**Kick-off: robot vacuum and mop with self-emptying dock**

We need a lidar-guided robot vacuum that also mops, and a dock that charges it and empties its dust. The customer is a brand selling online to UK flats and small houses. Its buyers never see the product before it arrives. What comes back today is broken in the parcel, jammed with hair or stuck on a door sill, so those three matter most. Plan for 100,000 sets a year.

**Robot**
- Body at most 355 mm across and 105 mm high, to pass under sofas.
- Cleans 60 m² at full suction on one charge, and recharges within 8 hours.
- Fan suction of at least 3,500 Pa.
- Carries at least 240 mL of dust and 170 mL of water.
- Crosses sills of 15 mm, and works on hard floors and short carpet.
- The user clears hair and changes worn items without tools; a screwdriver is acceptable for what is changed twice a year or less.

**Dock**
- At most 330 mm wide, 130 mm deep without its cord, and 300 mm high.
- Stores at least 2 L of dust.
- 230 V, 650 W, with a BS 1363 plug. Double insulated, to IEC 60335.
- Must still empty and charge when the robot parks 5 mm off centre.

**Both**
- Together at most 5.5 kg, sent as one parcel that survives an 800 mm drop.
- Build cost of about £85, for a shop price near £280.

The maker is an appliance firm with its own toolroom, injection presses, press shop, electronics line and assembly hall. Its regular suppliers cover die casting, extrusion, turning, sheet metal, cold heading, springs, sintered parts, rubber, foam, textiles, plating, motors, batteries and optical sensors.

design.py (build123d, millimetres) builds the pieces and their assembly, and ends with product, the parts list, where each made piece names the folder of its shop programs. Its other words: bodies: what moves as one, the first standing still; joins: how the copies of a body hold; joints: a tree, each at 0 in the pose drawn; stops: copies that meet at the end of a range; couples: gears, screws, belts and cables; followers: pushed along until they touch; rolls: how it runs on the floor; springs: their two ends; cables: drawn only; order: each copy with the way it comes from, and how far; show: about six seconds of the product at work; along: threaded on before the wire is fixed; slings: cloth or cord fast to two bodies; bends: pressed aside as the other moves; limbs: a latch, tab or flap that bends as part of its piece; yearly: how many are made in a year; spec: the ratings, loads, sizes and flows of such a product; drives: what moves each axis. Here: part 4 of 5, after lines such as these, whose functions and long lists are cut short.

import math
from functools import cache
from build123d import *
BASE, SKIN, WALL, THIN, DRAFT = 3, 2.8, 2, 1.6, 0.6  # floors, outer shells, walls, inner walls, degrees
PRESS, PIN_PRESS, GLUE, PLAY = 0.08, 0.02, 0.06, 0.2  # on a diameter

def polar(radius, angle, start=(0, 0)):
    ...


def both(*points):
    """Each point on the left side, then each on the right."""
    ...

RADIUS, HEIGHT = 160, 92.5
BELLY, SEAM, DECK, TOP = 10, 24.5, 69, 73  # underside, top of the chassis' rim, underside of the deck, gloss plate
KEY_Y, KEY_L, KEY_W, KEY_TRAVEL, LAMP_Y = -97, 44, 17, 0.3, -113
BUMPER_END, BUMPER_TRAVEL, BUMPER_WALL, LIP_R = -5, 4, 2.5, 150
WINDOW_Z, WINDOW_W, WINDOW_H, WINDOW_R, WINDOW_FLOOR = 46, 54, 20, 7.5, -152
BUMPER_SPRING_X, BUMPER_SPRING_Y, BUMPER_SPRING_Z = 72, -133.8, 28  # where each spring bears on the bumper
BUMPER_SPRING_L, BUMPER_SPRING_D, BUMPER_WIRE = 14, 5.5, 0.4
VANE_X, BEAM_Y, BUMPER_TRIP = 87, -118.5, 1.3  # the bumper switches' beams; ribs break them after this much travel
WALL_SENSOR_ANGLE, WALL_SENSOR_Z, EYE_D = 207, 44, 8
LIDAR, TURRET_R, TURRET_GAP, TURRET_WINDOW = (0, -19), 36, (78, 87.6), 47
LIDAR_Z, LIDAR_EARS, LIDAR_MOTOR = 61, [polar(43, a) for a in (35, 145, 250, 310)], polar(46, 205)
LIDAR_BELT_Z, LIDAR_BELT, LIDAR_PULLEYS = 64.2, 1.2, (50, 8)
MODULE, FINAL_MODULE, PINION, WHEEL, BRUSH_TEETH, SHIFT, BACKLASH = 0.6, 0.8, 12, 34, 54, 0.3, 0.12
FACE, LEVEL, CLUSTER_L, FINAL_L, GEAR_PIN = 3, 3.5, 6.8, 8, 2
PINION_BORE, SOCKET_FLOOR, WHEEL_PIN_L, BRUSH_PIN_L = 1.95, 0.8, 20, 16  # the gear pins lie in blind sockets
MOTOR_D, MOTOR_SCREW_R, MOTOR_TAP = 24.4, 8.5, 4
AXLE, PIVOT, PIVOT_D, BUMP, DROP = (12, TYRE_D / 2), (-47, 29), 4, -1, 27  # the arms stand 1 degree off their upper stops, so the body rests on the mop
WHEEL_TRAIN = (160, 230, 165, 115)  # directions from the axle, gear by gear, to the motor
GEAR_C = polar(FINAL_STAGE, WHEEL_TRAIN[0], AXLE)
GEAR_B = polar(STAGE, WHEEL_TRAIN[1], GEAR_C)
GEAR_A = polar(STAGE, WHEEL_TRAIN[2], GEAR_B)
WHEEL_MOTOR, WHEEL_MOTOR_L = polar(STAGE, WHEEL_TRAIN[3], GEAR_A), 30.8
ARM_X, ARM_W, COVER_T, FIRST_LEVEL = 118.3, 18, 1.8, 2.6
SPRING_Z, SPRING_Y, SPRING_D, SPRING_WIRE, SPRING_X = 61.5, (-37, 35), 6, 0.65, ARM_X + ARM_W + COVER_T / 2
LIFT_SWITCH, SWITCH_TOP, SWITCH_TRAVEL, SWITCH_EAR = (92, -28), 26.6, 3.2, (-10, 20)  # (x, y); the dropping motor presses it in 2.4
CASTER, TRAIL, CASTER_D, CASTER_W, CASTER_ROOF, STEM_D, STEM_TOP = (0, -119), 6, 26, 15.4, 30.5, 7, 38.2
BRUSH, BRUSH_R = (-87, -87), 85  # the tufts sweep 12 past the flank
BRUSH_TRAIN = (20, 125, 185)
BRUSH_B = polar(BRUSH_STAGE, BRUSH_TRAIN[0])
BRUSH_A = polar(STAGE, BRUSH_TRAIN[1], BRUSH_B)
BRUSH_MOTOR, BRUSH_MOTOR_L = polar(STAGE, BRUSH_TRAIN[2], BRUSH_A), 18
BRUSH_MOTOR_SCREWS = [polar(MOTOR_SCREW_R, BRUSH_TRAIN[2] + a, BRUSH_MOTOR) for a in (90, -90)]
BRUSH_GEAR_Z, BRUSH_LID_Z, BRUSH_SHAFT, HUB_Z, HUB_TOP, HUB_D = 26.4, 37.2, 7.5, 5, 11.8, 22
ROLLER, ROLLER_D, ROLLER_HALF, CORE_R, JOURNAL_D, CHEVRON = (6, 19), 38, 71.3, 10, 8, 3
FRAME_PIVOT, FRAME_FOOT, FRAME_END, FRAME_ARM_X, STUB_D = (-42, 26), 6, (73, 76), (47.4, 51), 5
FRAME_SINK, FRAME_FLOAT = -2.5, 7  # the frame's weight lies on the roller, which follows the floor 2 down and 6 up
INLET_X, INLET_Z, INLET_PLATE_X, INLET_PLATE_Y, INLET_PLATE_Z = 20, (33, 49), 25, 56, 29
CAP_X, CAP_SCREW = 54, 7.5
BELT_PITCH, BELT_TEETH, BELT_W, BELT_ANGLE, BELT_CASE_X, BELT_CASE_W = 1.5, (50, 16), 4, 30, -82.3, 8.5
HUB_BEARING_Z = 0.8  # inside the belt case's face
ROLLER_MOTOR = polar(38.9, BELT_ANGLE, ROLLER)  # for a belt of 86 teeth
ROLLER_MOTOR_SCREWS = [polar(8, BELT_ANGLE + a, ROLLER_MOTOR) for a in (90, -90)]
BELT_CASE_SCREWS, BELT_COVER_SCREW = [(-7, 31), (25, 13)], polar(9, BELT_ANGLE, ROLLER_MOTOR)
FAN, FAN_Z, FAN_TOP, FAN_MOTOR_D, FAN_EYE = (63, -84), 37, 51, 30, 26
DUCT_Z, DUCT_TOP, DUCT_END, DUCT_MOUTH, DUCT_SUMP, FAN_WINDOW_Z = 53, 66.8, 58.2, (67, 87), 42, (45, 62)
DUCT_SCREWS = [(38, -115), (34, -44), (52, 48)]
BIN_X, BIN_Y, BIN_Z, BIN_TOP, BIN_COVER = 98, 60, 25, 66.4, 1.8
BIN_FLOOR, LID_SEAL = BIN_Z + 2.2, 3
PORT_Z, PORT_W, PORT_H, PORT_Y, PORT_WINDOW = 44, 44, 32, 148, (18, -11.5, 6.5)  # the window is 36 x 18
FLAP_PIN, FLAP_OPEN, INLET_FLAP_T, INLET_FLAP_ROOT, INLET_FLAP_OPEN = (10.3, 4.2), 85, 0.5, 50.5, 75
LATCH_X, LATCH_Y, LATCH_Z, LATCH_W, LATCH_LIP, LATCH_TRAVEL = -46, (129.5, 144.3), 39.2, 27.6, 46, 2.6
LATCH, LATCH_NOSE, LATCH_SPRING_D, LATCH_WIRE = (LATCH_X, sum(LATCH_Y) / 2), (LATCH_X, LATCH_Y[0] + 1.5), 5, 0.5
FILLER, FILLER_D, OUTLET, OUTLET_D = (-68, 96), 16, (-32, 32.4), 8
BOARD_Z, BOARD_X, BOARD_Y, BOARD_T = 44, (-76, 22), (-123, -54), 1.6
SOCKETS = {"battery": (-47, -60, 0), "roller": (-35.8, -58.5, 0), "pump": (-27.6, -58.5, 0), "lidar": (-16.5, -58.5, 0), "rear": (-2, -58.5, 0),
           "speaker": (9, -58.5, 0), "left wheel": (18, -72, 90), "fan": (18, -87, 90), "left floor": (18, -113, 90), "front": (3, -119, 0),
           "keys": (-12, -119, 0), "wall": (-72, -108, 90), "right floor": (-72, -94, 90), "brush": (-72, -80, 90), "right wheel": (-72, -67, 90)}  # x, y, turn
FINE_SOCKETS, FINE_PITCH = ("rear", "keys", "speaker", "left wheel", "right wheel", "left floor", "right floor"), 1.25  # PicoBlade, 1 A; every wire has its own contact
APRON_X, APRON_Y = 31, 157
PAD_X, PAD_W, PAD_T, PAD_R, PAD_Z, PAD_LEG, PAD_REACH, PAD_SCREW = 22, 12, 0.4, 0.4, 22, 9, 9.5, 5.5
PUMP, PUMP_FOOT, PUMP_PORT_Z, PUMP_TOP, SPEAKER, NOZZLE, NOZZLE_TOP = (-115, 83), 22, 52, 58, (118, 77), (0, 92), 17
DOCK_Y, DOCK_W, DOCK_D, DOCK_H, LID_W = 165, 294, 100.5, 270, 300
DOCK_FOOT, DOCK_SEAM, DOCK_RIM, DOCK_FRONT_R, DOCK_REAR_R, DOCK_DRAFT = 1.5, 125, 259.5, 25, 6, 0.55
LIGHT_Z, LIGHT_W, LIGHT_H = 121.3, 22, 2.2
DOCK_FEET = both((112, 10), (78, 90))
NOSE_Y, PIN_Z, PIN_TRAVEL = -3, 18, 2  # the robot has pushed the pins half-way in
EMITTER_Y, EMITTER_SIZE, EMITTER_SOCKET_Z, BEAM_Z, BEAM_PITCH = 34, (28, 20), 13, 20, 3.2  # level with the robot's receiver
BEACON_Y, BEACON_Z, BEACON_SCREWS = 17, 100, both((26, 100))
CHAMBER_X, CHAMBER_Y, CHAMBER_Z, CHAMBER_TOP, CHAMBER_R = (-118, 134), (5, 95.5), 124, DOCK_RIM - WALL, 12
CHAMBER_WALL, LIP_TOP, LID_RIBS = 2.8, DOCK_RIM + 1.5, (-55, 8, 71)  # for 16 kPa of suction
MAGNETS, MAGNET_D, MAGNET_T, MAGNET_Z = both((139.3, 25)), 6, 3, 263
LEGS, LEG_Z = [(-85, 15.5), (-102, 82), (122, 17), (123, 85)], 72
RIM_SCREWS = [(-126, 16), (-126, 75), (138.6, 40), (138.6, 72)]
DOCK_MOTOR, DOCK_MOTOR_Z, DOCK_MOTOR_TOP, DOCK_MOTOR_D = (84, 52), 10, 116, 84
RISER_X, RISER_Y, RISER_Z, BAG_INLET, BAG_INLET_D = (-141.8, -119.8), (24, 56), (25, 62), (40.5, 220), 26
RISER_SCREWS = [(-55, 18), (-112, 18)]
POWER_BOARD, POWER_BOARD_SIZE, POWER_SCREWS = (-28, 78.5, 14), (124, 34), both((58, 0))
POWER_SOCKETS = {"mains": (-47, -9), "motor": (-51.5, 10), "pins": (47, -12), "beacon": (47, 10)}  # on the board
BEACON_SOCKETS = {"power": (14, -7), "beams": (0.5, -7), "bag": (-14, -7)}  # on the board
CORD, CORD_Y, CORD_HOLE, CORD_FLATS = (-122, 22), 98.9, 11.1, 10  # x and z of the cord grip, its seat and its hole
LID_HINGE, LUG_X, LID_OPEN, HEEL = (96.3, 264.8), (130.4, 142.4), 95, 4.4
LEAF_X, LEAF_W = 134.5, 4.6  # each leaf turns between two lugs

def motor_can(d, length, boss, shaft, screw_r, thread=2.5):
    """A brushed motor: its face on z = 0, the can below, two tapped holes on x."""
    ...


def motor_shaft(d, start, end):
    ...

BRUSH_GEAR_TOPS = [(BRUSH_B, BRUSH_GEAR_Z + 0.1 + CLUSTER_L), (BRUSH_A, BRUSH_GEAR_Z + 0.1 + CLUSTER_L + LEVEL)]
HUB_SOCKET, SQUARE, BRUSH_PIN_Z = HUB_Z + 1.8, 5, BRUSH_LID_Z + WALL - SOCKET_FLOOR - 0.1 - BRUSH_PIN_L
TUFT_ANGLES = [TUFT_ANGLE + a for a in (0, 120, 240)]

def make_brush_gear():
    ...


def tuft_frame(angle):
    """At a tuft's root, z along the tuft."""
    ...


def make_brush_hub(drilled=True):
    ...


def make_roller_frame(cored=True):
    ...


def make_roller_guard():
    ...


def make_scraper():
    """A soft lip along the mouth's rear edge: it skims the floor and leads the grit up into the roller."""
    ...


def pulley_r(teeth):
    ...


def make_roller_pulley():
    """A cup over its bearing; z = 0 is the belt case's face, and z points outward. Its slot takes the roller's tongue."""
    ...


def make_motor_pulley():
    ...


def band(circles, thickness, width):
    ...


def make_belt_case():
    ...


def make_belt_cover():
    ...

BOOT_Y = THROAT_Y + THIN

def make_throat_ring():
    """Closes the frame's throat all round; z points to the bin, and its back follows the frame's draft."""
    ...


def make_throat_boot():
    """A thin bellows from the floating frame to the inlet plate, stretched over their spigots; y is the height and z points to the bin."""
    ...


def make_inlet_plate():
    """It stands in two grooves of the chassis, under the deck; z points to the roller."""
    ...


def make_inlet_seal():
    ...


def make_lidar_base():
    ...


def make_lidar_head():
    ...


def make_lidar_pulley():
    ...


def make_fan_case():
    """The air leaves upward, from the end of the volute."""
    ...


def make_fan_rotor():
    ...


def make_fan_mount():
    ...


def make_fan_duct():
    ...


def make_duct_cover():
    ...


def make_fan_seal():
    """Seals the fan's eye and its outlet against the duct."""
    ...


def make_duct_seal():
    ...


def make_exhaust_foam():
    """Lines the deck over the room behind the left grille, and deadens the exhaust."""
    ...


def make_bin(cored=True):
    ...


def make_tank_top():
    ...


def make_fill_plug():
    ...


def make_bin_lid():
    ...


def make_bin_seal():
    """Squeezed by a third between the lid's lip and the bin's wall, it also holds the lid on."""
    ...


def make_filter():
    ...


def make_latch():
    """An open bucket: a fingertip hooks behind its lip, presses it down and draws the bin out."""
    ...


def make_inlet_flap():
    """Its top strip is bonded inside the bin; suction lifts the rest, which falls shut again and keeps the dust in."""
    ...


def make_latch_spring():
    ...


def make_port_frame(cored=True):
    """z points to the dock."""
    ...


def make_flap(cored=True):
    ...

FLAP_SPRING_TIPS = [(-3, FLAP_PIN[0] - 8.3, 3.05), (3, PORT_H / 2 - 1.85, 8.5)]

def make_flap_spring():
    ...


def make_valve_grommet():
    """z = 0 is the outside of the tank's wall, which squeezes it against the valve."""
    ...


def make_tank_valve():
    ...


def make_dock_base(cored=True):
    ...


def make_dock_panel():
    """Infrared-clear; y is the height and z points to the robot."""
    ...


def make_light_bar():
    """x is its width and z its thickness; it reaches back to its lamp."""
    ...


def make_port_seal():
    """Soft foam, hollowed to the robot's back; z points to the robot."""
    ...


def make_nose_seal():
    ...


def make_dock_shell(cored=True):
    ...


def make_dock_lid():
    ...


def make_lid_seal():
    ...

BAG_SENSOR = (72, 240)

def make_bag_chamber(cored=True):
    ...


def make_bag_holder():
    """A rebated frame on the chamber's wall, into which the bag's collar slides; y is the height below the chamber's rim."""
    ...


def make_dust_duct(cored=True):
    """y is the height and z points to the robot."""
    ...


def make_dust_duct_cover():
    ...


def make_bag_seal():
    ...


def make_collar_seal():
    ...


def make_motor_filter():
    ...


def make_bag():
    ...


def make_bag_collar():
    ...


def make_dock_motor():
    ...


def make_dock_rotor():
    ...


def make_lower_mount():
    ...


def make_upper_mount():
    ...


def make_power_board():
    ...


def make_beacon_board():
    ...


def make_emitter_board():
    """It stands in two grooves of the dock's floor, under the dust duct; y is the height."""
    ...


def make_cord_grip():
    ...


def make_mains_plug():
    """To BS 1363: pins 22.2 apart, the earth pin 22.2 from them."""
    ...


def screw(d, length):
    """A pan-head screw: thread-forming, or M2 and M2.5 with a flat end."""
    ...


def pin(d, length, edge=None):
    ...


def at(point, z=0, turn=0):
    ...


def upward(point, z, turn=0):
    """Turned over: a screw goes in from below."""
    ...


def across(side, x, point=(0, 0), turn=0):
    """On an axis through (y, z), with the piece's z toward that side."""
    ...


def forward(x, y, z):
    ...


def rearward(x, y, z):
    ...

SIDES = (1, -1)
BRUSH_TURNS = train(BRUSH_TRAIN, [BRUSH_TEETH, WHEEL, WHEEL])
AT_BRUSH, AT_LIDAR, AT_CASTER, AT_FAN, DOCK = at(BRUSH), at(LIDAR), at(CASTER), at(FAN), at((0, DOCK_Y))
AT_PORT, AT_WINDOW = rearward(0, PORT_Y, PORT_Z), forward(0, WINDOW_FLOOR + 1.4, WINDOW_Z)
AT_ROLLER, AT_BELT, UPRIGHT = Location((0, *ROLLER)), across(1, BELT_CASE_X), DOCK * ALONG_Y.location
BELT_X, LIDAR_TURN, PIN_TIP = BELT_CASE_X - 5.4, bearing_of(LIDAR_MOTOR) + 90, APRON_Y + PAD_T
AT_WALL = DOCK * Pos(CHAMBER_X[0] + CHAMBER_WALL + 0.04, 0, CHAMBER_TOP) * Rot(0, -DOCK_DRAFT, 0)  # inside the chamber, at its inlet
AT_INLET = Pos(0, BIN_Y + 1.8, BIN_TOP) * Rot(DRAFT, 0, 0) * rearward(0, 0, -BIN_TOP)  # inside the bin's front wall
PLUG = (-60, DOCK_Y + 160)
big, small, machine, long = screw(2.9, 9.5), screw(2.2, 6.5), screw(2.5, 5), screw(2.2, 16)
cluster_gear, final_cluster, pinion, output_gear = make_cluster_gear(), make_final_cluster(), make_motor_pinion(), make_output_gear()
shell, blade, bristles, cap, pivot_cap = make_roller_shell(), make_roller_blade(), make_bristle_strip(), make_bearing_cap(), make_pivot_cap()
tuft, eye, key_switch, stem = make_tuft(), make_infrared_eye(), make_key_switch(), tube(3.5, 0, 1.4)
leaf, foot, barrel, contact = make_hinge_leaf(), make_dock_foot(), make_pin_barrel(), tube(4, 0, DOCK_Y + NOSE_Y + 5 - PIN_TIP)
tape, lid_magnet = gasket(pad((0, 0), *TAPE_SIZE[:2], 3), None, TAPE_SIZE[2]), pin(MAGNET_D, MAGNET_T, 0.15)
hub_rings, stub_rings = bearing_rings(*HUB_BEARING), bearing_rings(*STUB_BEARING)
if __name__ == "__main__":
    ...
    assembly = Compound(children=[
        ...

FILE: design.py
        AT_BRUSH * upward(BRUSH_MOTOR, BRUSH_LID_Z + WALL, BRUSH_TRAIN[2] + 90) * motor_can(MOTOR_D, BRUSH_MOTOR_L, 6.4, 2, MOTOR_SCREW_R),  # Brush motor-1
        AT_BRUSH * upward(BRUSH_MOTOR, BRUSH_LID_Z + WALL) * motor_shaft(2, -BRUSH_MOTOR_L, 6),  # Brush motor shaft-1
        *[AT_BRUSH * upward(p, BRUSH_LID_Z) * machine for p in BRUSH_MOTOR_SCREWS],  # Brush motor screw
        AT_BRUSH * upward(BRUSH_MOTOR, BRUSH_LID_Z - 0.2, BRUSH_TURNS[2]) * pinion,  # Motor pinion-3
        *[AT_BRUSH * upward(p, z, t) * cluster_gear for (p, z), t in zip(BRUSH_GEAR_TOPS, BRUSH_TURNS)],  # Cluster gear
        *[AT_BRUSH * at(p, BRUSH_PIN_Z) * pin(GEAR_PIN, BRUSH_PIN_L) for p, _ in BRUSH_GEAR_TOPS],  # Brush gear pin
        AT_BRUSH * make_brush_gear(),  # Brush gear-1
        AT_BRUSH * make_brush_hub(),  # Brush hub-1
        upward(BRUSH, HUB_Z) * small,  # Brush hub screw-1
        *[AT_BRUSH * tuft_frame(a).location * tuft for a in TUFT_ANGLES],  # Tuft
        # roller module
        Location() * make_roller_frame(),  # Roller frame-1
        *[at(p, FRAME_PIVOT[1]) * pivot_cap for p in both((CAP_X, FRAME_PIVOT[0]))],  # Pivot cap
        *[at((s * CAP_X, FRAME_PIVOT[0] + way * CAP_SCREW), FRAME_PIVOT[1] + WALL) * big for s in SIDES for way in SIDES],  # Pivot cap screw
        Location() * make_roller_guard(),  # Roller guard-1
        Location() * make_scraper(),  # Scraper-1
        rearward(0, BOOT_Y, 0) * make_throat_ring(),  # Throat ring-1
        rearward(0, BOOT_Y, 0) * make_throat_boot(),  # Throat boot-1
        forward(0, INLET_PLATE_Y, 0) * make_inlet_plate(),  # Inlet plate-1
        rearward(0, INLET_PLATE_Y + WALL, 0) * make_inlet_seal(),  # Inlet seal-1
        *[AT_ROLLER * Rot(s * 90, 0, 0) * shell for s in SIDES],  # Roller shell
        *[AT_ROLLER * Rot(s * 90, 0, 0) * blade for s in SIDES],  # Roller blade
        *[AT_ROLLER * Rot(s * 90, 0, 0) * bristles for s in SIDES],  # Bristle strip
        *[across(s, FRAME_END[0] - 1.3, ROLLER, 90 - s * 90) * cap for s in SIDES],  # Bearing cap
        AT_BELT * make_belt_case(),  # Belt case-1
        AT_BELT * make_belt_cover(),  # Belt cover-1
        *[across(-1, -BELT_CASE_X + BELT_CASE_W + THIN, p) * long for p in BELT_CASE_SCREWS],  # Belt case screw
        across(-1, -BELT_CASE_X + BELT_CASE_W + THIN, BELT_COVER_SCREW) * small,  # Belt cover screw-1
        across(-1, -BELT_CASE_X, ROLLER_MOTOR, BELT_ANGLE + 90) * motor_can(27.7, 37.8, 10, 2.3, 8),  # Roller motor-1
        across(-1, -BELT_CASE_X, ROLLER_MOTOR) * motor_shaft(2.3, -37.8, 8),  # Roller motor shaft-1
        *[across(-1, -BELT_CASE_X + 1.8, p) * machine for p in ROLLER_MOTOR_SCREWS],  # Roller motor screw
        across(-1, -BELT_X - 2.8, ROLLER_MOTOR) * make_motor_pulley(),  # Motor pulley-1
        across(-1, -BELT_CASE_X, ROLLER) * make_roller_pulley(),  # Roller pulley-1
        across(-1, -BELT_CASE_X + HUB_BEARING_Z, ROLLER) * hub_rings[0],  # Hub bearing inner-1
        across(-1, -BELT_CASE_X + HUB_BEARING_Z, ROLLER) * hub_rings[1],  # Hub bearing outer-1
        across(-1, -BELT_CASE_X + BELT_CASE_W, ROLLER) * stub_rings[0],  # Stub bearing inner-1
        across(-1, -BELT_CASE_X + BELT_CASE_W, ROLLER) * stub_rings[1],  # Stub bearing outer-1
        across(1, BELT_X) * band([(ROLLER, pulley_r(BELT_TEETH[0])), (ROLLER_MOTOR, pulley_r(BELT_TEETH[1]))], 0.6, BELT_W),  # Roller belt-1
        # lidar
        AT_LIDAR * make_lidar_base(),  # Lidar base-1
        AT_LIDAR * make_lidar_head(),  # Lidar head-1
        AT_LIDAR * at(LIDAR_MOTOR, LIDAR_Z - WALL, LIDAR_TURN) * motor_can(MOTOR_D, 12.3, 6, 2, MOTOR_SCREW_R, 2),  # Lidar motor-1
        AT_LIDAR * at(LIDAR_MOTOR, LIDAR_Z - WALL) * motor_shaft(2, -12.3, 7.4),  # Lidar motor shaft-1
        *[AT_LIDAR * at(polar(MOTOR_SCREW_R, LIDAR_TURN + a, LIDAR_MOTOR), LIDAR_Z) * screw(2, 4) for a in (0, 180)],  # Lidar motor screw
        at(LIDAR) * at(LIDAR_MOTOR) * make_lidar_pulley(),  # Lidar pulley-1
        at(LIDAR, LIDAR_BELT_Z) * band([((0, 0), LIDAR_PULLEYS[0] / 2), (LIDAR_MOTOR, LIDAR_PULLEYS[1] / 2)], LIDAR_BELT, LIDAR_BELT),  # Lidar belt-1
        *[AT_LIDAR * upward(p, LIDAR_Z - WALL) * big for p in LIDAR_EARS],  # Lidar screw
        # fan
        AT_FAN * make_fan_mount(),  # Fan mount-1
        AT_FAN * make_fan_case(),  # Fan-1
        AT_FAN * make_fan_rotor(),  # Fan rotor-1
        at((0, 0), DECK - 4) * make_exhaust_foam(),  # Exhaust foam-1
        at(FAN, FAN_TOP) * make_fan_seal(),  # Fan seal-1
        Location() * make_fan_duct(),  # Fan duct-1
        Location() * make_duct_cover(),  # Duct cover-1
        forward(0, DUCT_END + 2.9, 0) * make_duct_seal(),  # Duct seal-1
        *[at(p, DUCT_Z + WALL) * big for p in DUCT_SCREWS],  # Duct screw
        # bin and tank
        Location() * make_bin(),  # Bin-1
        Location() * make_tank_top(),  # Tank top-1
        at(FILLER, BIN_TOP + PLAY) * make_fill_plug(),  # Fill plug-1
        forward(OUTLET[0], BIN_Y + 0.1, OUTLET[1]) * make_tank_valve(),  # Tank valve-1
        forward(OUTLET[0], BIN_Y + 0.1, OUTLET[1]) * make_valve_grommet(),  # Valve grommet-1
        AT_INLET * make_inlet_flap(),  # Inlet flap-1
        Location() * make_bin_lid(),  # Bin lid-1
        at((0, 0), BIN_TOP - LID_SEAL) * make_bin_seal(),  # Bin seal-1
        Location() * make_filter(),  # Filter-1
        at((LATCH_X, 0)) * make_latch(),  # Latch-1
        at(LATCH, BIN_FLOOR) * make_latch_spring(),  # Latch spring-1
        AT_PORT * make_port_frame(),  # Port frame-1
        AT_PORT * make_flap(),  # Flap-1
        AT_PORT * across(1, -PORT_W / 2 + 0.2, FLAP_PIN) * pin(2, PORT_W - 0.4),  # Flap pin-1
        AT_PORT * make_flap_spring(),  # Flap spring-1
        # dock
        DOCK * make_dock_base(),  # Dock base-1
        *[DOCK * at(p) * foot for p in DOCK_FEET],  # Dock foot
        UPRIGHT * make_dock_panel(),  # Dock panel-1
        DOCK * at((0, 0), LIGHT_Z) * make_light_bar(),  # Light bar-1
        DOCK * forward(0, NOSE_Y, PORT_Z) * make_port_seal(),  # Port seal-1
        *[DOCK * forward(x, NOSE_Y, z) * barrel for x, z in both((PAD_X, PIN_Z))],  # Pin barrel
        *[rearward(x, PIN_TIP, z) * contact for x, z in both((PAD_X, PIN_Z))],  # Contact pin
        DOCK * forward(0, BEACON_Y + BOARD_T, BEACON_Z) * make_beacon_board(),  # Beacon board-1
        *[DOCK * rearward(x, BEACON_Y + BOARD_T, z) * small for x, z in BEACON_SCREWS],  # Beacon screw
        DOCK * forward(0, EMITTER_Y + BOARD_T, 0) * make_emitter_board(),  # Emitter board-1
        DOCK * Location(POWER_BOARD) * make_power_board(),  # Power board-1
        *[DOCK * Location(POWER_BOARD) * at(p, BOARD_T) * big for p in POWER_SCREWS],  # Power board screw
        DOCK * rearward(CORD[0], CORD_Y, CORD[1]) * make_cord_grip(),  # Cord grip-1
        at(PLUG, 0, -60) * make_mains_plug(),  # Mains plug-1
        DOCK * at(DOCK_MOTOR) * make_lower_mount(),  # Lower mount-1
        DOCK * at(DOCK_MOTOR) * make_dock_motor(),  # Dock motor-1
        DOCK * at(DOCK_MOTOR) * make_dock_rotor(),  # Dock rotor-1
        DOCK * at(DOCK_MOTOR, DOCK_MOTOR_TOP) * make_upper_mount(),  # Upper mount-1
        DOCK * rearward(0, NOSE_Y + WALL, PORT_Z) * make_nose_seal(),  # Nose seal-1
        UPRIGHT * make_dust_duct(),  # Dust duct-1
        UPRIGHT * make_dust_duct_cover(),  # Dust duct cover-1
        *[DOCK * at(p, RISER_Z[0] + 3.2) * big for p in RISER_SCREWS],  # Dust duct screw
        DOCK * across(1, RISER_X[1] - 0.15, BAG_INLET) * make_bag_seal(),  # Bag seal-1
        DOCK * make_bag_chamber(),  # Bag chamber-1
        AT_WALL * across(1, 0) * make_bag_holder(),  # Bag holder-1
        AT_WALL * across(1, 0, (BAG_INLET[0], BAG_INLET[1] - CHAMBER_TOP)) * make_collar_seal(),  # Collar seal-1
        DOCK * across(1, CHAMBER_X[0] + 2.3, BAG_SENSOR) * eye,  # Infrared eye-2
        *[DOCK * upward(p, LEG_Z - WALL) * big for p in LEGS],  # Chamber screw
        DOCK * at(DOCK_MOTOR, CHAMBER_Z + WALL) * make_motor_filter(),  # Motor filter-1
        DOCK * make_bag(),  # Bag-1
        AT_WALL * Pos(1.4, 0, -CHAMBER_TOP) * make_bag_collar(),  # Bag collar-1
        DOCK * make_dock_shell(),  # Dock shell-1
        *[DOCK * at(p, DOCK_RIM) * big for p in RIM_SCREWS],  # Shell screw
        DOCK * make_dock_lid(),  # Dock lid-1
        DOCK * at((0, 0), LIP_TOP - 1) * make_lid_seal(),  # Lid seal-1
        *[DOCK * at(p, MAGNET_Z + 0.15) * lid_magnet for p in MAGNETS],  # Lid magnet
        *[DOCK * upward(p, MAGNET_Z - 0.15) * lid_magnet for p in MAGNETS],  # Rim magnet
        *[DOCK * across(1, s * (LEAF_X + LEAF_W / 2) - LEAF_W / 2) * leaf for s in SIDES],  # Hinge leaf
        *[DOCK * across(s, LUG_X[0], LID_HINGE) * pin(2, 12) for s in SIDES],  # Hinge pin
    ])


# ---------------------------------------------------------------- product

def made(material, finish, *names, **more):
    return {name: {"folder": name.lower().replace(" ", "_"), "material": material, "finish": finish, **more} for name in names}


def bought(what, material, finish, grams, *names, **more):
    return {name: {"bought": what, "material": material, "finish": finish, "grams": grams, **more} for name in names}


def standard(what, *names):
    return {name: {"bought": what} for name in names}


def motor(name, what, grams, shaft_grams, screw_r, d=2.5, pitch=0.45):
    tapped = [{"male": False, "d": d, "pitch": pitch, "from": [x, 0, 0], "to": [x, 0, -MOTOR_TAP]} for x in (screw_r, -screw_r)]
    return bought(what, "steel", "zinc steel", grams, name, threads=tapped) | bought(what, "steel", "steel", shaft_grams, name + " shaft")


def c(name, *numbers):
    """The copies of a piece with these numbers."""
    return [f"{name}-{n}" for n in numbers]


def first(name, count):
    return c(name, *range(1, count + 1))


def one(*names):
    return [name + "-1" for name in names]


def put(copies, way=None, travel=60, **more):
    step = {"put": copies if isinstance(copies, list) else [copies], **more}
    return step | {"from": list(way), "travel": travel} if way else step


def group(name, *steps):
    return {"group": name, "steps": list(steps)}


def hinge(name, on, moves, point, axis, **more):
    return {"name": name, "type": "hinge", "on": on, "moves": moves, "at": list(point), "axis": list(axis), **more}


def slide(name, on, moves, point, axis, span, **more):
    return {"name": name, "type": "slide", "on": on, "moves": moves, "at": list(point), "axis": list(axis), "range": span, **more}


def world(place, point):
    return [round(v, 2) for v in (place * Pos(*point)).position]


X, Y, Z, LESS_X, LESS_Y, LESS_Z = (1, 0, 0), (0, 1, 0), (0, 0, 1), (-1, 0, 0), (0, -1, 0), (0, 0, -1)
SATIN, GLOSS, INNER, WHITE = "#2b2b2b plastic", "#0c0c0d plastic", "#202021 plastic", "#e9e7df plastic"
WHEEL_MOTOR_UNIT = "brushed DC motor 370, 12 V, 5600 rpm, stall 20 mN m at 1.1 A, knurled shaft, with Hall encoder"
LIFT_UNIT, KEY_UNIT = "wheel-drop detector switch 13 x 6 x 10, 0.1 A, trips at 1.3 of 3.2 travel, with ear and leads", "tact switch 6 x 6 x 4.3, 1.6 N"
LIDAR_UNIT = "triangulation lidar core 360 degrees, 5 V 1.2 W, with ball race and speed sensor"
FAN_UNIT = "brushless vacuum motor 14.4 V 24 W 4000 Pa, with impeller, volute and driver"
DOCK_UNIT, PIN_UNIT = "vacuum motor 230 V 650 W with impeller fan and thermal cut-out, double insulated", "spring-loaded charging pin 6 mm, 2 A, 1.5 N, travel 4, knurled barrel"
BAG_UNIT = "dust bag 2.5 L with self-closing collar"

pieces = {
    **made("ABS", SATIN, "Top frame", "Bumper", "Bumper strip", "Turret guard", "Dock shell", "Dock lid", "Bin"),
    **made("ABS V0", SATIN, "Dock base"),
    **made("acrylic", GLOSS, "Top plate"),
    **made("ABS", "#1c1c1d plastic", "Key"),
    **made("ABS", INNER, "Chassis", "Battery cover", "Mop plate", "Left hood", "Right hood", "Wheel hub", "Brush lid", "Brush hub",
           "Roller frame", "Roller guard", "Roller shell", "Fan duct", "Duct cover", "Port frame", "Flap", "Dust duct", "Bag chamber", "Bag holder", "Inlet plate",
           "Throat ring"),
    **made("PC", INNER, "Hinge leaf"),
    **made("ABS", "clear", "Tank top", "Bin lid", "Dust duct cover"),
    **made("PC", GLOSS, "Sensor window", "Dock panel"),
    **made("PC", "#6fd3dc plastic", "Light bar", "Light pipe"),
    **made("acetal (POM)", WHITE, "Motor pinion", "Final cluster", "Brush gear", "Roller pulley", "Lidar pulley", "Bearing cap", "Pivot cap"),
    **made("PA6", "#d8d2bd plastic", "Cluster gear", "Output gear", "Caster bush"),
    **made("acetal (POM)", "#3a3a3b plastic", "Left arm", "Right arm", "Left arm cover", "Right arm cover", "Caster fork", "Latch"),
    **made("PA6", "#3a3a3b plastic", "Caster roller", "Brush case", "Belt case", "Belt cover"),
    **made("TPE", "#2f2f30 rubber", "Tyre", "Scraper"),
    **made("TPE", "#c8601e rubber", "Roller blade"),
    **made("rubber EPDM", "black rubber", "Inlet flap", "Hose socket", "Fan mount", "Lower mount", "Dock foot"),
    **made("silicone", "grey rubber", "Fill plug", "Throat boot"),
    # soft polyurethane foam, 8 kPa at a third of squeeze: skinned for the seals and the mount, open for the filter and the exhaust's lining
    **made("foam", "dark grey foam", "Inlet seal", "Bin seal", "Duct seal", "Fan seal", "Port seal", "Nose seal", "Bag seal", "Collar seal", "Lid seal", "Upper mount",
           "Exhaust foam", "Motor filter"),
    **made("fabric", "#232324 fabric", "Mop cloth"),
    **made("aluminium 5052-H32", "#3c3c3e paint", "Turret cap"),
    **made("brass C260", "nickel", "Charging pad"),
    **made("cold-heading steel C10C", "zinc steel", "Wheel axle"),
    **made("spring steel", "steel", "Wheel spring", "Bumper spring"),
    **made("stainless steel 304", "steel", "Latch spring"),
    **made("FR4", "green", "Main board", "Key board", "Power board", "Beacon board", "Emitter board"),
    **motor("Wheel motor", WHEEL_MOTOR_UNIT, 50, 1, MOTOR_SCREW_R),
    **bought(WHEEL_MOTOR_UNIT, "FR4", "green plastic", 2, "Encoder board"),
    **bought("eight-pole ferrite encoder disc 13 x 3", "ferrite", "dark grey plastic", 1.5, "Encoder magnet"),
    **motor("Brush motor", "brushed DC motor 320, 12 V, 6400 rpm, stall 9 mN m at 0.6 A, knurled shaft", 30, 0.6, MOTOR_SCREW_R),
    **motor("Roller motor", "brushed DC motor 385, 12 V, 5200 rpm, stall 31 mN m at 1.4 A", 75, 1.5, 8),
    **motor("Lidar motor", "brushed DC motor 300, 5 V, 3500 rpm, stall 2 mN m at 0.3 A, knurled shaft", 21, 0.5, MOTOR_SCREW_R, 2, 0.4),
    **bought(LIDAR_UNIT, "PC-ABS", INNER, 90, "Lidar base"),
    **bought(LIDAR_UNIT, "PC-ABS", "#19191a plastic", 65, "Lidar head"),
    **bought("round belt 1.2 x 175, stretched 14%", "rubber", "black rubber", 0.3, "Lidar belt"),
    **bought("timing belt S1.5M, 4 wide, endless, 129 long, 86 teeth", "rubber", "black rubber", 0.6, "Roller belt"),
    **bought("timing pulley S1.5M, 16 teeth, bore 2.3", "brass", "brass", 1.8, "Motor pulley"),
    **bought("ball bearing 6700ZZ, 10 x 15 x 4", "steel", "steel", 0.9, "Hub bearing inner", "Hub bearing outer"),
    **bought("ball bearing MR106ZZ, 6 x 10 x 3", "steel", "steel", 0.35, "Stub bearing inner", "Stub bearing outer"),
    **bought(FAN_UNIT, "PBT-GF30", INNER, 132, "Fan"),
    **bought(FAN_UNIT, "PBT-GF30", "grey plastic", 18, "Fan rotor"),
    **bought(DOCK_UNIT, "steel", "zinc steel", 490, "Dock motor"),
    **bought(DOCK_UNIT, "steel", "aluminium", 210, "Dock rotor"),
    **bought("lithium-ion battery pack 4S 18650, 14.4 V 3200 mAh, with protection board, thermistor and blades", "steel", "#2fa84f plastic", 205, "Battery"),
    **bought("snap-in battery blade connector, 3 poles, 7 A", "PA6", "black plastic", 1, "Battery socket"),
    **bought("diaphragm pump 5 V 1 W", "PP", WHITE, 24, "Pump"),
    **bought("barbed hose elbow 2 mm", "PP", WHITE, 0.1, "Hose elbow"),
    **bought("loudspeaker 28 x 5, 8 ohm, 0.5 W", "steel", "blackened steel", 6, "Speaker"),
    **bought("infrared cliff sensor 3.3 V, with ear", "PC", GLOSS, 2, "Cliff sensor"),
    **bought("slotted optical switch 3.3 V, gap 5, with ear", "PC", INNER, 0.6, "Bumper switch"),
    **bought("infrared obstacle sensor module 3.3 V, with socket", "PC", INNER, 4, "Front sensor"),
    **bought("infrared proximity sensor 3.3 V, with socket", "PC", GLOSS, 1.5, "Infrared eye"),
    **bought("twin infrared docking receiver 38 kHz 3.3 V, with divider", "PC", GLOSS, 2.5, "Dock receiver"),
    **bought(LIFT_UNIT, "pbt", "black plastic", 0.5, "Lift switch"),
    **bought(LIFT_UNIT, "pbt", "red plastic", 0.01, "Lift plunger"),
    **bought(KEY_UNIT, "pbt", "steel", 0.25, "Key switch"),
    **bought(KEY_UNIT, "pbt", "black plastic", 0.02, "Key switch stem"),
    **bought(PIN_UNIT, "brass", "brass", 2, "Pin barrel"),
    **bought(PIN_UNIT, "brass", "nickel", 1, "Contact pin"),
    **bought("flanged sintered bush 5 x 9 x 8, flange 13 x 2", "bronze", "bronze", 3.4, "Axle bush"),
    **bought("nylon bristle tuft 1.8 x 80", "nylon", "#1a1a1a plastic", 0.15, "Tuft", flexible=True),
    **bought("nylon strip brush 136 x 13", "nylon", "#55575a plastic", 2, "Bristle strip"),
    **bought("pleated filter cassette 80 x 36 x 8 with mesh and foam edge", "paper", "white paper", 12, "Filter"),
    **bought(BAG_UNIT, "fabric", "white fabric", 22, "Bag"),
    **bought(BAG_UNIT, "PP", "grey plastic", 10, "Bag collar"),
    **bought("self-adhesive hook tape 20 x 200", "nylon", "black plastic", 1.5, "Hook tape"),
    **bought("tank outlet check valve, barbed shank 5.2", "PP", WHITE, 0.3, "Tank valve"),
    **bought("sealing grommet EPDM, hole 8, wall 2, bore 4.6", "rubber", "black rubber", 0.3, "Valve grommet"),
    **bought("torsion spring 0.4 x 3.6, stainless", "stainless steel", "steel", 0.1, "Flap spring", flexible=True),
    **bought("knurled pin 2 x 43.6, stainless", "stainless steel", "steel", 1.1, "Flap pin"),
    **bought("knurled pin 2 x 12, stainless", "stainless steel", "steel", 0.3, "Hinge pin"),
    **bought("knurled pin 3 x 22, stainless", "stainless steel", "steel", 1.2, "Caster pin"),
    **bought("penny washer 3.2 x 12 x 0.8", "steel", "zinc steel", 0.65, "Caster washer"),
    **bought("strain relief bushing, hole 11.1 x 10, round cord 6", "nylon", "black plastic", 1, "Cord grip"),
    **bought("mains plug BS 1363, fused 5 A", "PVC", "black plastic", 48, "Mains plug"),
    **standard("TAPPING 2.9x9.5", "Top screw", "Main board screw", "Battery screw", "Hood screw", "Caster screw", "Brush case screw", "Pivot cap screw",
               "Lidar screw", "Duct screw", "Power board screw", "Dust duct screw", "Chamber screw", "Shell screw"),
    **standard("TAPPING 2.2x6.5", "Turret screw", "Key board screw", "Strip screw", "Arm screw", "Brush lid screw", "Brush hub screw",
               "Belt cover screw", "Beacon screw", "Pad screw", "Cliff screw", "Bumper switch screw", "Lift switch screw"),
    **standard("TAPPING 2.2x16", "Belt case screw"), **standard("MAGNET 6x3", "Lid magnet", "Rim magnet"),
    # the motors' screws have a locking patch
    **standard("ISO7045 M2.5x5", "Wheel motor screw", "Brush motor screw", "Roller motor screw"), **standard("ISO7045 M2x4", "Lidar motor screw"),
    **standard("ISO2338 4x45", "Pivot pin"), **standard("ISO2338 2x20", "Gear pin"), **standard("ISO2338 2x16", "Brush gear pin"),
}

DOCK_COPIES = [*one("Dock base", "Dock panel", "Light bar", "Port seal", "Beacon board", "Power board", "Cord grip", "Mains plug", "Lower mount", "Dock motor",
                    "Upper mount", "Dust duct", "Dust duct cover", "Bag seal", "Bag chamber", "Bag holder", "Motor filter", "Bag", "Bag collar", "Dock shell",
                    "Nose seal", "Collar seal", "Emitter board"), "Infrared eye-2", *first("Rim magnet", 2),
               *first("Dock foot", 4), *first("Pin barrel", 2), *first("Beacon screw", 2), *first("Power board screw", 2), *first("Dust duct screw", 2),
               *first("Chamber screw", 4), *first("Shell screw", 4), *first("Hinge pin", 2)]
bodies = {
    "chassis": one("Chassis"),
    "bumper": [*one("Bumper", "Bumper strip", "Sensor window", "Front sensor", "Infrared eye"), *first("Strip screw", 6)],
    "key": ["Key-1", *first("Key switch stem", 2)],
    "caster": one("Caster fork", "Caster pin", "Caster washer", "Caster screw"),
    "caster roller": one("Caster roller"),
    "side brush": [*one("Brush gear", "Brush hub", "Brush hub screw"), *first("Tuft", 3)],
    "brush gear B": ["Cluster gear-5"], "brush gear A": ["Cluster gear-6"], "brush rotor": ["Brush motor shaft-1", "Motor pinion-3"],
    "roller frame": [*one("Roller frame", "Roller guard", "Scraper", "Throat ring", "Throat boot", "Belt case", "Belt cover", "Belt cover screw", "Roller motor",
                          "Roller belt", "Hub bearing outer", "Stub bearing outer"),
                     *first("Bearing cap", 2), *first("Belt case screw", 2), *first("Roller motor screw", 2)],
    "roller": [*first("Roller shell", 2), *first("Roller blade", 2), *first("Bristle strip", 2), *one("Roller pulley", "Hub bearing inner", "Stub bearing inner")],
    "roller rotor": one("Roller motor shaft", "Motor pulley"),
    "lidar head": one("Lidar head"), "lidar rotor": one("Lidar motor shaft", "Lidar pulley"),
    "fan rotor": one("Fan rotor"),
    "bin": one("Bin", "Tank top", "Fill plug", "Tank valve", "Valve grommet", "Inlet flap", "Bin lid", "Bin seal", "Filter", "Port frame", "Flap pin",
               "Flap spring", "Latch spring"),
    "latch": one("Latch"), "flap": one("Flap"),
    "dock": DOCK_COPIES, "dock rotor": one("Dock rotor"), "dock lid": [*one("Dock lid", "Lid seal"), *first("Hinge leaf", 2), *first("Lid magnet", 2)],
    "left pin": ["Contact pin-1"], "right pin": ["Contact pin-2"],
}
joins = [
    ["Top plate-1", "Top frame-1", "glue"], ["Turret cap-1", "Turret guard-1", "glue"], ["Light pipe-1", "Top plate-1", "glue"],
    *[[copy, "Key board-1", "solder"] for copy in first("Key switch", 2)],
    *[[copy, "Chassis-1", "press"] for copy in one("Pump", "Caster bush", "Fan mount")],
    *[[copy, "Chassis-1", "glue"] for copy in one("Dock receiver", "Speaker", "Hose socket")],
    *[[copy, "Chassis-1", "snap"] for copy in one("Mop plate", "Hose elbow", "Battery socket")],
    *[[copy, "Mop plate-1", "glue"] for copy in first("Hook tape", 2)],
    *[["Mop cloth-1", copy, "sew"] for copy in first("Hook tape", 2)],  # its looped back clings to the hooks and peels off for washing
    ["Sensor window-1", "Bumper-1", "glue"], ["Front sensor-1", "Sensor window-1", "glue"], ["Infrared eye-1", "Bumper-1", "glue"],
    ["Caster pin-1", "Caster fork-1", "press"], ["Motor pinion-3", "Brush motor shaft-1", "press"],
    *[[copy, "Brush case-1", "press"] for copy in first("Brush gear pin", 2)], *[[copy, "Brush hub-1", "glue"] for copy in first("Tuft", 3)],
    ["Roller guard-1", "Roller frame-1", "snap"], ["Inlet seal-1", "Inlet plate-1", "glue"], ["Roller shell-1", "Roller shell-2", "weld"],
    ["Scraper-1", "Roller guard-1", "overmould"], ["Throat ring-1", "Roller frame-1", "glue"],
    ["Throat boot-1", "Throat ring-1", "press"], ["Throat boot-1", "Inlet plate-1", "press"],
    ["Hub bearing outer-1", "Belt case-1", "press"], ["Stub bearing outer-1", "Belt cover-1", "press"],
    ["Hub bearing inner-1", "Roller pulley-1", "press"], ["Stub bearing inner-1", "Roller pulley-1", "press"],
    *[[f"Roller blade-{n}", f"Roller shell-{n}", "overmould"] for n in (1, 2)], ["Motor pulley-1", "Roller motor shaft-1", "press"],
    ["Lidar pulley-1", "Lidar motor shaft-1", "press"], ["Fan-1", "Fan mount-1", "press"], ["Exhaust foam-1", "Top frame-1", "glue"], ["Fan seal-1", "Fan-1", "glue"],
    ["Duct cover-1", "Fan duct-1", "weld"], ["Duct seal-1", "Fan duct-1", "glue"],
    ["Tank top-1", "Bin-1", "weld"], ["Fill plug-1", "Tank top-1", "press"], ["Valve grommet-1", "Bin-1", "press"], ["Tank valve-1", "Valve grommet-1", "press"],
    ["Inlet flap-1", "Bin-1", "glue"], ["Bin seal-1", "Bin lid-1", "glue"], ["Bin seal-1", "Bin-1", "press"],
    ["Port frame-1", "Bin-1", "glue"], ["Flap pin-1", "Port frame-1", "press"],
    *[[copy, "Dock base-1", "glue"] for copy in [*first("Dock foot", 4), "Dock panel-1", "Light bar-1"]],
    ["Cord grip-1", "Dock base-1", "snap"], ["Lower mount-1", "Dock base-1", "press"],
    *[[copy, "Dock panel-1", "glue"] for copy in one("Port seal", "Nose seal")], *[[copy, "Dock panel-1", "press"] for copy in first("Pin barrel", 2)],
    ["Dock motor-1", "Lower mount-1", "press"], ["Dust duct cover-1", "Dust duct-1", "weld"], ["Bag seal-1", "Dust duct-1", "glue"],
    *[[copy, "Bag chamber-1", "glue"] for copy in ("Bag holder-1", "Collar seal-1", "Infrared eye-2")], ["Upper mount-1", "Dock motor-1", "glue"],
    ["Motor filter-1", "Bag chamber-1", "rests"], ["Bag-1", "Bag chamber-1", "rests"], *[[copy, "Dock shell-1", "glue"] for copy in first("Rim magnet", 2)],
    *[[copy, "Dock shell-1", "press"] for copy in first("Hinge pin", 2)],
    *[[copy, "Dock lid-1", "glue"] for copy in ["Lid seal-1", *first("Hinge leaf", 2), *first("Lid magnet", 2)]],
]
joints = [
    slide("dock", "chassis", "dock", (0, DOCK_Y, PORT_Z), Y, [0, 400], loose=True),  # the dock stands still and the robot drives off
    slide("bumper", "chassis", "bumper", (0, -RADIUS, WINDOW_Z), Y, [0, BUMPER_TRAVEL]),  # it also sways and yaws when one flank is hit
    slide("key", "chassis", "key", (0, KEY_Y, TOP), LESS_Z, [0, KEY_TRAVEL], holds_by=["Key switch stem-1", "Key switch-1"]),
    hinge("caster swivel", "chassis", "caster", (*CASTER, CASTER_ROOF), Z),
    hinge("caster roll", "caster", "caster roller", (0, CASTER[1] - TRAIL, CASTER_D / 2), X),
    hinge("side brush", "chassis", "side brush", (*BRUSH, SEAM), Z),
    *[hinge(name, "chassis", name, world(AT_BRUSH, (*p, BRUSH_GEAR_Z + 6)), Z) for name, p in (("brush gear B", BRUSH_B), ("brush gear A", BRUSH_A), ("brush rotor", BRUSH_MOTOR))],
    hinge("roller float", "chassis", "roller frame", (0, *FRAME_PIVOT), X, range=[FRAME_SINK, FRAME_FLOAT], holds_by="load", lifted=True),
    hinge("roller", "roller frame", "roller", (0, *ROLLER), X),
    hinge("roller rotor", "roller frame", "roller rotor", (BELT_CASE_X, *ROLLER_MOTOR), X),
    hinge("lidar", "chassis", "lidar head", (*LIDAR, LIDAR_BELT_Z), Z),
    hinge("lidar rotor", "chassis", "lidar rotor", world(AT_LIDAR, (*LIDAR_MOTOR, LIDAR_Z)), Z),
    hinge("fan", "chassis", "fan rotor", (*FAN, FAN_Z), Z),
    slide("bin", "chassis", "bin", (0, 110, BIN_Z), Y, [0, 110], comes_out=True, after={"latch": LATCH_TRAVEL}),
    slide("latch", "bin", "latch", (*LATCH, LATCH_Z), LESS_Z, [0, LATCH_TRAVEL]),
    hinge("flap", "bin", "flap", world(AT_PORT, (0, *FLAP_PIN)), X, range=[0, FLAP_OPEN]),
    hinge("dock fan", "dock", "dock rotor", world(DOCK, (*DOCK_MOTOR, 60)), Z),
    hinge("dock lid", "dock", "dock lid", world(DOCK, (0, *LID_HINGE)), LESS_X, range=[0, LID_OPEN], holds_by="hand"),  # two pairs of magnets hold it shut
    *[slide(name, "dock", name, (x, DOCK_Y, PIN_Z), Y, [-PIN_TRAVEL, PIN_TRAVEL], holds_by=[f"Contact pin-{n}", f"Pin barrel-{n}"])
      for n, name, x in ((1, "left pin", PAD_X), (2, "right pin", -PAD_X))],
]
stops = [
    {"joint": "bumper", "at": 0, "between": ["Bumper strip-1", "Chassis-1"]}, {"joint": "bumper", "at": BUMPER_TRAVEL, "between": ["Bumper strip-1", "Chassis-1"]},
    {"joint": "roller float", "at": FRAME_SINK, "between": ["Roller frame-1", "Chassis-1"]}, {"joint": "roller float", "at": FRAME_FLOAT, "between": ["Roller frame-1", "Chassis-1"]},
    {"joint": "latch", "at": 0, "between": ["Latch-1", "Tank top-1"]}, {"joint": "latch", "at": LATCH_TRAVEL, "between": ["Latch-1", "Bin-1"]},
    {"joint": "flap", "at": 0, "between": ["Flap-1", "Port frame-1"]}, {"joint": "flap", "at": FLAP_OPEN, "between": ["Flap-1", "Port frame-1"]},
    {"joint": "bin", "at": 0, "between": ["Bin-1", "Chassis-1"]},
    {"joint": "dock lid", "at": 0, "between": ["Dock lid-1", "Dock shell-1"]}, {"joint": "dock lid", "at": LID_OPEN, "between": ["Hinge leaf-1", "Dock shell-1"]},
]
couples = [
    {"follows": "brush gear B", "drive": "side brush", "ratio": -BRUSH_TEETH / PINION, "between": ["Cluster gear-5", "Brush gear-1"]},
    {"follows": "brush gear A", "drive": "brush gear B", "ratio": -WHEEL / PINION, "between": ["Cluster gear-6", "Cluster gear-5"]},
    {"follows": "brush rotor", "drive": "brush gear A", "ratio": -WHEEL / PINION, "between": ["Motor pinion-3", "Cluster gear-6"]},
    {"follows": "roller rotor", "drive": "roller", "between": ["Motor pulley-1", "Roller pulley-1"], "belt": "Roller belt-1"},
    {"follows": "lidar rotor", "drive": "lidar", "between": ["Lidar pulley-1", "Lidar head-1"], "belt": "Lidar belt-1"},
]
drives = [
    {"joint": "side brush", "by": one("Brush motor", "Brush motor shaft"), "rated": 0.035, "peak": 0.06, "speed": 960},
    {"joint": "roller", "by": one("Roller motor", "Roller motor shaft"), "rated": 0.035, "peak": 0.08, "speed": 7800},
    {"joint": "lidar", "by": one("Lidar motor", "Lidar motor shaft"), "rated": 0.002, "peak": 0.008, "speed": 1800},
    {"joint": "fan", "by": one("Fan", "Fan rotor"), "rated": 0.0065, "peak": 0.012, "speed": 150000},
    {"joint": "dock fan", "by": one("Dock motor", "Dock rotor"), "rated": 0.1, "peak": 0.3, "speed": 228000},
]
springs = [
    *[{"copy": f"Bumper spring-{n}", "from": ["bumper", [x, y, BUMPER_SPRING_Z]], "to": ["chassis", [x, y + BUMPER_SPRING_L, BUMPER_SPRING_Z]]}
      for n, (x, y) in enumerate(both((BUMPER_SPRING_X, BUMPER_SPRING_Y)), 1)],
    {"copy": "Latch spring-1", "from": ["bin", [*LATCH, BIN_FLOOR]], "to": ["latch", [*LATCH, LATCH_Z]]},
    {"copy": "Flap spring-1", "from": ["flap", world(AT_PORT, FLAP_SPRING_TIPS[0])], "to": ["bin", world(AT_PORT, FLAP_SPRING_TIPS[1])]},
]
followers, wheel_modules = [], []

for n, side, hand in ((1, 1, "Left"), (2, -1, "Right")):
    name, out, inward = hand.lower(), (side, 0, 0), (-side, 0, 0)
    arm, cover, hood = one(f"{hand} arm", f"{hand} arm cover", f"{hand} hood")
    own = lambda piece: f"{piece}-{n}"
    gear_pins, cover_screws = (c(piece, *range(3 * n - 2, 3 * n + 1)) for piece in ("Gear pin", "Arm screw"))
    motor_screws = c("Wheel motor screw", 2 * n - 1, 2 * n)
    gears = [own("Output gear"), own("Final cluster"), *c("Cluster gear", 2 * n, 2 * n - 1), own("Motor pinion")]
    shafts = [f"{name} {part}" for part in ("wheel", "gear C", "gear B", "gear A", "rotor")]
    bodies |= {f"{name} arm": [arm, cover, *map(own, ("Wheel motor", "Encoder board", "Axle bush")), *gear_pins, *cover_screws, *motor_screws],
               f"{name} plunger": [own("Lift plunger")], **{shaft: [gear] for shaft, gear in zip(shafts, gears)}}
    bodies[shafts[0]] += map(own, ("Wheel axle", "Wheel hub", "Tyre"))
    bodies[shafts[-1]] += map(own, ("Wheel motor shaft", "Encoder magnet"))
    joins += [[copy, arm, "press"] for copy in (*gear_pins, own("Axle bush"))] + [[gear_pins[-1], cover, "press"]]
    joins += [[own("Pivot pin"), hood, "press"], [own("Tyre"), own("Wheel hub"), "overmould"]]
    joins += [[own(a), own(b), "press"] for a, b in (("Wheel hub", "Wheel axle"), ("Output gear", "Wheel axle"),
                                                     ("Motor pinion", "Wheel motor shaft"), ("Encoder magnet", "Wheel motor shaft"))]
    joints += [hinge(f"{name} suspension", "chassis", f"{name} arm", (side * ARM_X, *PIVOT), LESS_X, range=[BUMP, DROP], lifted=True),
               slide(f"{name} lift switch", "chassis", f"{name} plunger", (side * LIFT_SWITCH[0], LIFT_SWITCH[1], SWITCH_TOP), LESS_Z, [0, SWITCH_TRAVEL])]
    joints += [hinge(shaft, f"{name} arm", shaft, (side * ARM_X, *p), X) for shaft, p in zip(shafts, (AXLE, GEAR_C, GEAR_B, GEAR_A, WHEEL_MOTOR))]
    stops += [{"joint": f"{name} suspension", "at": angle, "between": [arm, hood]} for angle in (BUMP, DROP)]
    couples += [{"follows": shafts[k + 1], "drive": shafts[k], "ratio": -WHEEL / PINION, "between": [gears[k + 1], gears[k]]} for k in range(4)]
    followers += [{"joint": f"{name} lift switch", "between": [own("Lift plunger"), own("Wheel motor")], "toward": -1}]
    drives += [{"joint": shafts[0], "by": [own("Wheel motor"), own("Wheel motor shaft")], "rated": 0.12, "peak": 0.4, "speed": 480}]
    springs += [{"copy": own("Wheel spring"), "from": [f"{name} arm", [side * SPRING_X, SPRING_Y[0], SPRING_Z]], "to": ["chassis", [side * SPRING_X, SPRING_Y[1], SPRING_Z]]}]
    wheel_modules += [
        group(f"{name} tyre", put(own("Wheel hub")), put(own("Tyre"), in_place="poured")),
        group(f"{name} drive", put(arm), put(own("Axle bush"), inward), put(gear_pins, out),
              put([*map(own, ("Wheel motor", "Wheel motor shaft", "Encoder board"))], inward), put(own("Encoder magnet"), inward), put(motor_screws, out),
              *[put(gear, out) for gear in gears[::-1]], put(cover, out), put(cover_screws, out),
              put(f"@{name} tyre", inward), put(own("Wheel axle"), inward)),
        group(f"{name} module", put(hood), put(f"@{name} drive", path=[[0, 3, 0], [0, 0, -70]]), put(own("Pivot pin"), out), put(own("Wheel spring"), Z)),
        put(f"@{name} module", Z, 90),
    ]

# "wound" belts are endless and slipped over their pulleys, and "poured" tyres, blades and lips are injected onto their cores
order = [
    put("Chassis-1"),
    put([*first("Charging pad", 2), *first("Cliff sensor", 4), *first("Bumper switch", 2), *one("Dock receiver", "Pump", "Hose elbow", "Speaker", "Hose socket", "Fan mount")], Z),
    *[put([f"Lift switch-{n}", f"Lift plunger-{n}"], Z) for n in (1, 2)],
    put([*first("Pad screw", 2), *first("Cliff screw", 4), *first("Bumper switch screw", 2), *first("Lift switch screw", 2)], Z),
    put(first("Bumper spring", 2), LESS_Y, 20), put(one("Caster bush", "Battery socket"), LESS_Z),
    group("caster", put("Caster fork-1"), put("Caster roller-1", LESS_Z), put("Caster pin-1", X)),
    put("@caster", LESS_Z), put("Caster washer-1", Z), put("Caster screw-1", Z),
    *wheel_modules, put(first("Hood screw", 6), Z),
    group("belt cover", put("Belt cover-1"), put(one("Stub bearing outer", "Stub bearing inner"), X)),
    group("belt drive", put("Belt case-1"), put(one("Hub bearing outer", "Hub bearing inner"), LESS_X), put(one("Roller motor", "Roller motor shaft"), X),
          put(first("Roller motor screw", 2), LESS_X), put(one("Motor pulley", "Roller pulley"), LESS_X), put("Roller belt-1", in_place="wound"),
          put("@belt cover", LESS_X), put("Belt cover screw-1", LESS_X)),
    group("roller frame", put("Roller frame-1"), put("@belt drive", LESS_X), put(first("Belt case screw", 2), LESS_X), put("Throat ring-1", Y),
          put("Throat boot-1", Y), put("Inlet plate-1", Y), put("Inlet seal-1", Y)),
    put("@roller frame", Z, 80), put(first("Pivot cap", 2), Z), put(first("Pivot cap screw", 4), Z),
    group("brush motor", put("Brush lid-1"), put(one("Brush motor", "Brush motor shaft"), Z), put(first("Brush motor screw", 2), LESS_Z), put("Motor pinion-3", LESS_Z)),
    group("brush drive", put("Brush case-1"), put(first("Brush gear pin", 2), Z), put("Brush gear-1", Z), put("Cluster gear-5", Z), put("Cluster gear-6", Z),
          put("@brush motor", Z), put(first("Brush lid screw", 2), Z)),
    put("@brush drive", Z), put(first("Brush case screw", 2), Z),
    group("fan", put(one("Fan", "Fan rotor")), put("Fan seal-1", Z)), put("@fan", Z),
    group("duct", put("Fan duct-1"), put("Duct cover-1", Z), put("Duct seal-1", Y)), put("@duct", Z), put(first("Duct screw", 3), Z),
    put("Main board-1", Z), put(first("Main board screw", 4), Z),
    group("port", put("Port frame-1"), put("Flap-1", Y), put("Flap spring-1", Y), put("Flap pin-1", X)),
    group("bin", put("Bin-1"), put("@port", Y), put("Valve grommet-1", LESS_Y), put("Tank valve-1", LESS_Y), put("Inlet flap-1", path=[[0, 10, 0], [0, 0, 50]]),
          put("Latch spring-1", Z), put("Latch-1", Z), put("Tank top-1", Z), put("Fill plug-1", Z), put("Filter-1", Z),
          group("bin lid", put("Bin lid-1"), put("Bin seal-1", LESS_Z)), put("@bin lid", Z)),
    put("@bin", Y, 120),
    group("lidar", put(one("Lidar base", "Lidar head")), put(one("Lidar motor", "Lidar motor shaft"), LESS_Z), put(first("Lidar motor screw", 2), Z),
          put("Lidar pulley-1", Z), put("Lidar belt-1", in_place="wound")),
    group("keys", put("Key board-1"), *[put([f"Key switch-{n}", f"Key switch stem-{n}"], Z) for n in (1, 2)]),
    group("top", put("Top frame-1"), put("Top plate-1", Z), put("Turret guard-1", Z), put("Turret cap-1", Z), put(first("Turret screw", 4), LESS_Z),
          put(one("Key", "Light pipe", "Exhaust foam"), LESS_Z), put("@keys", LESS_Z), put(first("Key board screw", 2), LESS_Z), put("@lidar", LESS_Z), put(first("Lidar screw", 4), LESS_Z)),
    put("@top", Z, 80), put(first("Top screw", 6), LESS_Z),
    group("bumper", put("Bumper-1"), put("Sensor window-1", Y), put("Front sensor-1", Y), put("Infrared eye-1", (*polar(-1, WALL_SENSOR_ANGLE), 0), 20)),
    put("@bumper", path=[[0, -7, 0], [0, 0, 80]]), put("Bumper strip-1", LESS_Z), put(first("Strip screw", 6), LESS_Z),
    put("Battery-1", LESS_Z), put("Battery cover-1", LESS_Z), put(first("Battery screw", 2), LESS_Z),
    *[group(f"roller half {n}", put(f"Roller shell-{n}"), put(f"Roller blade-{n}", in_place="poured")) for n in (1, 2)],
    group("roller", put("@roller half 1"), put(first("Bristle strip", 2), Y), put("@roller half 2", Y), put("Bearing cap-1", X), put("Bearing cap-2", LESS_X)),
    group("guard", put("Roller guard-1"), put("Scraper-1", in_place="poured")), put("@roller", LESS_Z), put("@guard", LESS_Z),
    group("side brush", put("Brush hub-1"), *[put(f"Tuft-{n}", tuple(tuft_frame(a).z_dir), 20) for n, a in enumerate(TUFT_ANGLES, 1)]),
    put("@side brush", LESS_Z), put("Brush hub screw-1", LESS_Z),
    group("mop", put("Mop plate-1"), put(first("Hook tape", 2), LESS_Z), put("Mop cloth-1", LESS_Z)), put("@mop", LESS_Z),
    group("panel", put("Dock panel-1"), *[put([f"Pin barrel-{n}", f"Contact pin-{n}"], LESS_Y) for n in (1, 2)], put("Port seal-1", LESS_Y), put("Nose seal-1", Y),
          put("Beacon board-1", Y), put(first("Beacon screw", 2), Y)),
    group("dust duct", put("Dust duct-1"), put("Dust duct cover-1", Y), put("Bag seal-1", X)),
    group("chamber", put("Bag chamber-1"), put("Infrared eye-2", LESS_X), put("Collar seal-1", path=[[10, 0, 0], [0, 0, 90]]),
          put("Bag holder-1", path=[[10, 0, 0], [0, 0, 90]])),
    group("dock", put("Dock base-1"), put(first("Dock foot", 4), LESS_Z), put("Cord grip-1", Y), put("Mains plug-1", Z), put("Power board-1", Z, 130),
          put(first("Power board screw", 2), Z, 130), put("Emitter board-1", Z, 130),
          put("@dust duct", path=[[0, 0, 40], [0, 5, 0], [0, 0, 90]]), put(first("Dust duct screw", 2), Z),
          put("@panel", path=[[0, -12.5, 0], [0, 0, -8], [0, -40, 0]]), put("Light bar-1", LESS_Y),
          put("Lower mount-1", Z, 130), put(one("Dock motor", "Dock rotor"), Z, 130), put("Upper mount-1", Z),
          put("@chamber", Z, 200), put(first("Chamber screw", 4), LESS_Z, 90),
          put("Dock shell-1", Z, 150), put(first("Shell screw", 4), Z), put("Motor filter-1", Z, 150), put(one("Bag", "Bag collar"), (-math.tan(math.radians(DOCK_DRAFT)), 0, 1), 150),
          put([*first("Hinge leaf", 2), *first("Rim magnet", 2)], Z), put("Hinge pin-1", X), put("Hinge pin-2", LESS_X),
          group("lid", put("Dock lid-1"), put(["Lid seal-1", *first("Lid magnet", 2)], LESS_Z)), put("@lid", Z)),
    put("@dock", Y, 60),
]


def lead(d, finish, *runs):
    """A cable through runs of (body, point, point, ...); a point's last three numbers, if it has six, are the cable's direction there."""
    points = [(body, point) for body, *rest in runs for point in rest]
    places = [Vector(*point[:3]) for _, point in points]
    steps = [(b - a).normalized() for a, b in zip(places, places[1:])]
    ways = [Vector(*point[3:]) if point[3:] else a + b for (_, point), a, b in zip(points, steps[:1] + steps, steps + steps[-1:])]
    return {"d": d, "finish": finish, "through": [[body, [round(v, 2) for v in place], [round(v, 3) for v in way.normalized()]]
                                                  for (body, _), place, way in zip(points, places, ways)]}


COLOURS = {"r": "red plastic", "k": "black plastic", "w": "white plastic", "y": "yellow plastic", "b": "blue plastic", "n": "brown plastic"}


def harness(d, pins, *runs, fork=None, row=None):
    """A bundle of wires, with a letter of colour for each pin of its plug that it takes.
    fork: the step from terminal to terminal at its start; row: the step from pin to pin at its end."""
    taken = [(pin - (len(pins) - 1) / 2, letter) for pin, letter in enumerate(pins) if letter != "."]
    wires, count = [lead(d, COLOURS[letter], *runs) for _, letter in taken], len(taken)
    ring, last, aside = d / 2 / math.sin(math.pi / count) if count > 1 else 0, len(wires[0]["through"]) - 1, Vector(1, 0.1, 0.2)
    for k, stations in enumerate(zip(*(wire["through"] for wire in wires))):
        way = Vector(stations[0][2])
        aside = (aside - way * aside.dot(way)).normalized()
        for n, ((pin, _), station) in enumerate(zip(taken, stations)):
            shift = aside.rotate(Axis((0, 0, 0), way), 360 * n / count) * ring
            if fork and k == 0:
                shift = Vector(fork) * (n - (count - 1) / 2)
            elif row and k >= last - 1:
                shift = Vector(row) * pin
            station[1] = [round(v, 2) for v in Vector(station[1]) + shift]
    return wires


def plugged(name, d, pins, *points, start=(), fork=None):
    """A harness that runs through the chassis to a socket of the main board; start: its run on another body."""
    (x, y, turn), pitch = SOCKETS[name], FINE_PITCH if name in FINE_SOCKETS else {"battery": 3.96, "roller": 2.5}.get(name, 2)
    run = ("chassis", *points, (x, y, BOARD_Z + 7.5, *LESS_Z), (x, y, BOARD_Z + BOARD_T + 0.5, *LESS_Z))
    return harness(d, pins, *filter(None, (start, run)), fork=fork, row=(*polar(pitch, turn), 0))


def raised(points, by):
    return [(x, y, z + by) for x, y, z in points]


def docked(*points):
    return ("dock", *[(x, y + DOCK_Y, *rest) for x, y, *rest in points])


def on_power_board(name):
    (x, y, z), (u, v) = POWER_BOARD, POWER_SOCKETS[name]
    return [(x + u, y + v, z + height, *LESS_Z) for height in (12, BOARD_T + 0.5)]


def on_beacon_board(name):
    x, z = BEACON_SOCKETS[name]
    return [(x, BEACON_Y + BOARD_T + depth, BEACON_Z + z, *LESS_Y) for depth in (7, 0.2)]


HOSE, TERMINALS = "white rubber", 2 * MOTOR_D / 3
ENCODER_PLUG, SWITCH_LEAD = polar(8.6, WHEEL_TRAIN[3] - 90, WHEEL_MOTOR), (LIFT_SWITCH[0] - 2.9, LIFT_SWITCH[1] - 4.5, 20)
ENCODER_X, PUMP_Y, PAD_Y, VANE_LEAD = ARM_X - WHEEL_MOTOR_L - 5, PUMP[1] - 11, APRON_Y - PAD_REACH, (VANE_X - 6, BEAM_Y + 3, 28)
REAR_RUN = [(33, 62, 18), (34, 47, 28), (34, 34, 47), (32, 8, 50.8), (22, -30, 50.8), (16, -46, 51.5), (12, -58, 56.5), (5, -63, 60), (-1, -61, 58)]
LEFT_RUN = [(66, -120.5, 41), (54, -120, 44), (44, -121.5, 48), (32, -122, 52), (22, -115, 56)]
RIGHT_RUN = [(-99, -97, 47), (-86, -98, 55), (-77, -95.5, 57)]
